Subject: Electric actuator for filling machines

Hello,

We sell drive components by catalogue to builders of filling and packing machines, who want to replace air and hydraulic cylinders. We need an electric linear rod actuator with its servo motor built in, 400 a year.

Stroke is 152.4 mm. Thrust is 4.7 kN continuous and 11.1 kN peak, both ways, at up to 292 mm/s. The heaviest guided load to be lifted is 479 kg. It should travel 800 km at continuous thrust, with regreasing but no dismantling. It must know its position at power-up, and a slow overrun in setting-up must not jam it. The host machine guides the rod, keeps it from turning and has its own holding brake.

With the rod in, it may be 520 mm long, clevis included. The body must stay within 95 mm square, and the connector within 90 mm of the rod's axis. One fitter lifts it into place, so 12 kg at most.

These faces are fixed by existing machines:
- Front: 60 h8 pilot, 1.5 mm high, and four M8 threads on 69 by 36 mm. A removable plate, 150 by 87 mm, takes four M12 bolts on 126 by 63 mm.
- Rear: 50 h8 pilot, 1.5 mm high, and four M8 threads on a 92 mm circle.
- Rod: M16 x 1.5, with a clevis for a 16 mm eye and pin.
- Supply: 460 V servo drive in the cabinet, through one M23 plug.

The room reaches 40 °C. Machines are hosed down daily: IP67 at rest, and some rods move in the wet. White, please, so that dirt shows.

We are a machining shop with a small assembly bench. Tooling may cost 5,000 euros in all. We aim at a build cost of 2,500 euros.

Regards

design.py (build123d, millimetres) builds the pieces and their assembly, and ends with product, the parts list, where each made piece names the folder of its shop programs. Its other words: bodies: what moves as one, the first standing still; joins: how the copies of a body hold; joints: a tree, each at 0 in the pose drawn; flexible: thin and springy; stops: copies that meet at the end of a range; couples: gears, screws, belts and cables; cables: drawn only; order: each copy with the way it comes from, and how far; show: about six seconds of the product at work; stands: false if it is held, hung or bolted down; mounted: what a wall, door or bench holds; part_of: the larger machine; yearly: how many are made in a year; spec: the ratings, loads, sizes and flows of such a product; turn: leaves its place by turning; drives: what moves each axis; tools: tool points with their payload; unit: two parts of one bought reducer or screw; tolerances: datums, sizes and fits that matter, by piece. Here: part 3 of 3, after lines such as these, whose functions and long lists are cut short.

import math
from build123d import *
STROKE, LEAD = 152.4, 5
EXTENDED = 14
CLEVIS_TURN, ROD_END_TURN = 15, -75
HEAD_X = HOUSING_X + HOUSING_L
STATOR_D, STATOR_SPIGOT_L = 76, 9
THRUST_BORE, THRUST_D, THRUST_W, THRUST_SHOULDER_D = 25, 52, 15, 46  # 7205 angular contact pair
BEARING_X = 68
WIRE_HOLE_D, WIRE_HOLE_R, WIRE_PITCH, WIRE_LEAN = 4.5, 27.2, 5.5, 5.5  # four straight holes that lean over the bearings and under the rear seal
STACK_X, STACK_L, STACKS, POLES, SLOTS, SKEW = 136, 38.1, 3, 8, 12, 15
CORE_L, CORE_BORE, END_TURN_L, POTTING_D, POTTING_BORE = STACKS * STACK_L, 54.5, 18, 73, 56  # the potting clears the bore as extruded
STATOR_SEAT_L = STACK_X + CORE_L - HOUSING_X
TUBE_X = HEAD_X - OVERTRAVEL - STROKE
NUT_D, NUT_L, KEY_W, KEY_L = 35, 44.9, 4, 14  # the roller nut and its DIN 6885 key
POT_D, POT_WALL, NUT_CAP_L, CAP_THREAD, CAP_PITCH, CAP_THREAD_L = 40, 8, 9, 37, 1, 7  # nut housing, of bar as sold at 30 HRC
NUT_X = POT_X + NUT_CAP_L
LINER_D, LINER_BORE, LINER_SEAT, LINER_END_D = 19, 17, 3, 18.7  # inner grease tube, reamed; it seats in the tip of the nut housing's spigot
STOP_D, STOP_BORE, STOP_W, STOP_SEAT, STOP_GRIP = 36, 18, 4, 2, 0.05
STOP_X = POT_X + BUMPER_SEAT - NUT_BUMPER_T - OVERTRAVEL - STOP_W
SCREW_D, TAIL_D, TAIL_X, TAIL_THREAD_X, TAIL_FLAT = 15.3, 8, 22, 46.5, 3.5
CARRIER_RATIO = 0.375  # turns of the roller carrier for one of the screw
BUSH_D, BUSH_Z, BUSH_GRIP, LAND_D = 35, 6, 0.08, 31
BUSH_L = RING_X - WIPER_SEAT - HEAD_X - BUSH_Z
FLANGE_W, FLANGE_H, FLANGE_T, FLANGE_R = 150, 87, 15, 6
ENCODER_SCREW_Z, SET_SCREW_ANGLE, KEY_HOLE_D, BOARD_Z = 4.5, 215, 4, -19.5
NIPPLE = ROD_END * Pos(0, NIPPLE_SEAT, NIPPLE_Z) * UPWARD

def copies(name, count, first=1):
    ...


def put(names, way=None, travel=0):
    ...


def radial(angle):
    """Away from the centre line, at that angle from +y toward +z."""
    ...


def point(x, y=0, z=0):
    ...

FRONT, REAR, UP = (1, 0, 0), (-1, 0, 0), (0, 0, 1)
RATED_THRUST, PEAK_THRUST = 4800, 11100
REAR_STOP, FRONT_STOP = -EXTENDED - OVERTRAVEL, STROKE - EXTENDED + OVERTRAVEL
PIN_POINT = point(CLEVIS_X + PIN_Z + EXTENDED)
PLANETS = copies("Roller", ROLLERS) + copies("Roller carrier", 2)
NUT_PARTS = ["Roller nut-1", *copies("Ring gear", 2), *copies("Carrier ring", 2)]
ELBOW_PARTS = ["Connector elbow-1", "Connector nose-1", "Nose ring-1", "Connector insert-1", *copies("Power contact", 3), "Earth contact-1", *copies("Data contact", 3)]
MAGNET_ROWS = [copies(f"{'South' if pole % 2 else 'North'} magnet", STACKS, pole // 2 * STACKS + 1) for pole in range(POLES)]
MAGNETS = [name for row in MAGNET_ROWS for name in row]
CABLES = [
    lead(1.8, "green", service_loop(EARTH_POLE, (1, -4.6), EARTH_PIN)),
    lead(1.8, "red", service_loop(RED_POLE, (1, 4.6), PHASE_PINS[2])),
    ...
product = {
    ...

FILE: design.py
    "joins": [
        ["Stator core-1", "Motor housing-1", "press"],
        ["Rod bush-1", "Front head-1", "press"],
        ["Lead guard-1", "Bearing retainer-1", "glue"],
        ["Shaft shroud-1", "Bearing block-1", "glue"],
        ["Rotor tube-1", "Hub-1", "press"],
        ["Stop cup-1", "Hub-1", "press"],
        ["Nose inner ring-1", "Rotor tube-1", "press"],
        *[[ring, "Hub-1", "press"] for ring in copies("Thrust inner ring", 2)],
        *[[name, "Rotor tube-1", "glue"] for name in MAGNETS],
        *[["Magnet band-1", row[1], "glue"] for row in MAGNET_ROWS],
        ["Bumper-1", "Front head-1", "glue"],
        ["Nut bumper-1", "Nut cap-1", "glue"],
        ["Key-2", "Nut housing-1", "glue"],
        *[[f"Warning sign-{k}", "Motor housing-1", "glue"] for k in (1, 2)],
        *[[f"Warning face-{k}", f"Warning sign-{k}", "glue"] for k in (1, 2)],
        # Thread-locking compound on what turns or carries the reversing torque; it also seals the rod end and both plugs.
        ["Bearing locknut-1", "Hub-1", "glue"],
        ["Taper nut-1", "Roller screw-1", "glue"],
        ["Nut cap-1", "Nut housing-1", "glue"],
        ["Nut housing-1", "Thrust tube-1", "glue"],
        ["Rod end-1", "Thrust tube-1", "glue"],
        ["Grease plug-1", "Rod end-1", "glue"],
        ["Port plug-1", "Motor housing-1", "glue"],
        ["Encoder set screw-1", "Encoder shaft-1", "glue"],
        *[[screw, "Bearing block-1", "glue"] for screw in copies("Retainer screw", 6)],
        *[[sleeve_copy, "Bearing block-1", "press"] for sleeve_copy in copies("Lead sleeve", 4)],
        ["Encoder plug-1", "Encoder body-1", "press"],
        ["Thermal plug-1", "Encoder body-1", "press"],
        ["Motor socket-1", "Bearing block-1", "press"],
        ["Motor plug-1", "Motor socket-1", "press"],
        ["Dust cap-1", "Connector nose-1", "press"],
        ["Nipple cap-1", "Grease nipple-1", "snap"],
        ["Pin clip-1", "Clevis-1", "snap"],
    ],
    "joints": [
        {"name": "stroke", "type": "slide", "on": "frame", "moves": "rod", "at": point(HEAD_X + BUSH_Z + BUSH_L / 2), "axis": FRONT, "range": [REAR_STOP, FRONT_STOP]},
        {"name": "rotor", "type": "hinge", "on": "frame", "moves": "rotor", "at": point(BEARING_X + THRUST_W), "axis": FRONT},
        {"name": "roller carrier", "type": "hinge", "on": "rod", "moves": "rollers", "at": point(NUT_X + NUT_L / 2 + EXTENDED), "axis": FRONT},
        {"name": "stop race", "type": "hinge", "on": "rotor", "moves": "stop race", "at": point(STOP_X + STOP_W / 2), "axis": FRONT},
    ],
    "stops": [
        {"joint": "stroke", "at": REAR_STOP, "between": ["Nut bumper-1", "Stop race-1"]},
        {"joint": "stroke", "at": FRONT_STOP, "between": ["Nut housing-1", "Bumper-1"]},
    ],
    "couples": [
        {"follows": "roller carrier", "drive": "stroke", "ratio": -360 / LEAD * CARRIER_RATIO, "between": ["Roller-1", "Roller nut-1"], "unit": True},
        {"follows": "rotor", "drive": "roller carrier", "ratio": 1 / CARRIER_RATIO, "between": ["Roller screw-1", "Roller-1"], "unit": True},
    ],
    # 4.5 and 10.4 Nm through a lead of 5 mm at an efficiency of 0.85; 3500 rpm.
    "drives": [{"joint": "stroke", "by": ["Stator core-1", "North magnet-2"], "rated": RATED_THRUST, "peak": PEAK_THRUST, "speed": 292, "brake": False}],
    # The screw runs back under load: a machine that hangs a load on the rod needs a holding brake of its own.
    "tools": [{"on": "Clevis-1", "at": PIN_POINT, "payload_kg": 479}],
    "cables": CABLES,
    "order": [
        put("Motor housing-1"),
        put(["Stator core-1", "Stator winding-1", *copies("Potting", 2), "Thermal switch-1"], REAR, 180),
        put("Port plug-1", UP, 15),
        put("Dowel-3", REAR, 15),
        put("Dowel-4", FRONT, 15),
        {"group": "block", "steps": [
            put("Bearing block-1"),
            *[put([f"Thrust inner ring-{k}", f"Thrust outer ring-{k}", f"Thrust balls-{k}", *copies("Thrust seal", 2, 2 * k - 1)], FRONT, 50) for k in (1, 2)],
            {"group": "retainer", "steps": [put("Bearing retainer-1"), put("Lead guard-1", FRONT, 10)]},
            put("@retainer", FRONT, 20),
            put(copies("Retainer screw", 6), FRONT, 30),
            put(copies("Lead sleeve", 4), Vector(REAR).rotate(Axis.Y, -WIRE_LEAN), 60),
            put("Housing seal-1", FRONT, 30),
            put("Cover seal-2", REAR, 15),
        ]},
        # No magnet is near yet: the stator's leads are pushed straight through the sleeves as the block goes on.
        put("@block", REAR, 25),
        put(copies("Block screw", 4), REAR, 70),
        {"group": "rotor", "steps": [
            put("Hub-1"),
            put(["Stop cup-1", "Stop needles-1", "Stop race-1"], FRONT, 30),
            put("Rotor tube-1", FRONT, 20),
            *[put(name, radial(pole * 360 / POLES), 10) for pole, row in enumerate(MAGNET_ROWS) for name in row],
            put("Magnet band-1", FRONT, 200),
        ]},
        # A mandrel screwed on the hub's thread runs in the bearings and an arbor holds the rotor's bore, so it is led at both ends past the stator.
        # The mandrel draws the hub home against the inner rings. The arbor's nose is keyed to the hub, and holds it while the locknut gets its 60 Nm.
        put("@rotor", FRONT, 280),
        put("Bearing locknut-1", REAR, 25),

        {"group": "rod", "steps": [
            put(["Roller screw-1", *NUT_PARTS, *PLANETS]),
            put("Tip guide-1", FRONT, 20),
            put("Tip clip-1", (0, -1, 0), 15),
            put("Nut housing-1", FRONT, 220),
            put("Key-2", radial(0), 15),
            put("Nut cap-1", REAR, 120),
            put("Nut bumper-1", REAR, 120),
            put("Inner tube-1", FRONT, 170),
            put("Thrust tube-1", FRONT, 185),
            {"group": "rod end", "steps": [put("Rod end-1"), put("Grease plug-1", REAR, 10), put("Rod end seal-1", REAR, 10)]},
            put("@rod end", FRONT, 35),
            put("Key-1", radial(0), 15),
        ]},
        put("@rod", FRONT, 315),
        put("Taper washer-1", REAR, 45),
        put("Taper nut-1", REAR, 45),
        put(["Nose inner ring-1", "Nose outer ring-1", "Nose balls-1", *copies("Nose seal", 2)], FRONT, 110),
        {"group": "head", "steps": [put("Front head-1"), put("Rod bush-1", FRONT, 30), put("Bumper-1", REAR, 20), put("Wave spring-1", REAR, 15), put("Housing seal-2", REAR, 15)]},
        put("@head", FRONT, 110),
        put(copies("Bolt washer", 4), FRONT, 20),
        put(copies("Front bolt", 4), FRONT, 55),
        put("Wiper-1", FRONT, 80),
        put("Front ring-1", FRONT, 75),
        put(copies("Ring screw", 3), FRONT, 20),
        put("Grease nipple-1", radial(90 + ROD_END_TURN), 15),
        put("Nipple cap-1", radial(90 + ROD_END_TURN), 15),
        put("Shaft shroud-1", REAR, 35),
        put("Motor socket-1", REAR, 15),
        put(copies("Earth lug", 2), REAR, 10),
        put(copies("Earth washer", 2), REAR, 10),
        put(copies("Earth screw", 2), REAR, 15),
        put(copies("Spacer", 2), REAR, 15),
        {"group": "encoder", "steps": [put(["Encoder body-1", "Encoder board-1", "Encoder shaft-1", "Encoder tether-1"]), put(copies("Encoder screw", 2), FRONT, 15)]},
        put("@encoder", REAR, 30),
        put(copies("Tether screw", 2), REAR, 35),
        put("Encoder set screw-1", radial(SET_SCREW_ANGLE), 25),
        put("Thermal plug-1", REAR, 10),
        put("Dowel-2", REAR, 15),
        # The connector is wired on the bench. Its plug goes in with the housing still drawn back, and the slack is then laid round the encoder.
        put("Motor plug-1", (0, -1, 0), 12),
        {"group": "cover", "steps": [
            put("Encoder housing-1"),
            put("Dowel-1", REAR, 15),
            put("Connector seal-1", UP, 10),
            put("Connector base-1", UP, 15),
            put(copies("Connector screw", 4), UP, 20),
            put(ELBOW_PARTS, UP, 20),
        ]},
        put("@cover", REAR, 50),
        put("Encoder plug-1", REAR, 10),
        {"group": "rear cap", "steps": [put("Rear cap-1"), put("Cover seal-1", FRONT, 15)]},
        put("@rear cap", REAR, 20),
        put(copies("Bolt washer", 4, 5), REAR, 20),
        put(copies("Rear bolt", 4), REAR, 75),
        put("Flange-1", FRONT, 70),
        put(copies("Flange screw", 4), FRONT, 35),
        put("Jam nut-1", FRONT, 40),
        put("Clevis-1", FRONT, 25),
        {"put": ["Clevis pin-1", "Pin clip-1"], "from": radial(CLEVIS_TURN), "travel": 45,
         "turn": {"at": PIN_POINT, "axis": radial(CLEVIS_TURN), "angle": -60}},
        *[put([f"Warning sign-{k}", f"Warning face-{k}"], radial(angle), 15) for k, angle in ((1, 180), (2, 0))],
        put("Dust cap-1", FRONT, 20),
    ],
    "show": [
        {"move": {"stroke": STROKE - EXTENDED}, "seconds": 1.8},
        {"move": {"stroke": -EXTENDED}, "seconds": 2},
        {"move": {"stroke": STROKE / 2}, "seconds": 1.2},
        {"move": {"stroke": 0}, "seconds": 1},
    ],
    "tolerances": {"Motor housing": {"features": [{"at": [STATOR_D / 2, 0, STATOR_SEAT_L - CORE_L / 2], "size": "JS7"}]}},  # the stator's seat
    "stands": False,
    "mounted": ["Flange-1"],
    "part_of": "filling machine",
    "spec": {
        "grams": 9980,
        "size": [None, FLANGE_W, None],
        "volts": 460,
        "ip": 67,  # at rest, with its cable plugged in
        "mates": [["Rear cap-1", "PCD 92"], ["Rear cap-1", "M8"], ["Rod end-1", "M16x1.5"]],
        "loads": [{"on": "Clevis pin-1", "newtons": PEAK_THRUST, "way": way, "at": PIN_POINT} for way in (FRONT, REAR)],
        "flows": [{"of": "grease", "bar": 10, "in": list((NIPPLE * Pos(0, 0, 2)).position), "out": point(TUBE_X - POT_WALL + EXTENDED + 1, 0, (SCREW_D + LINER_BORE) / 4), "bore": 0.5}],
    },
}
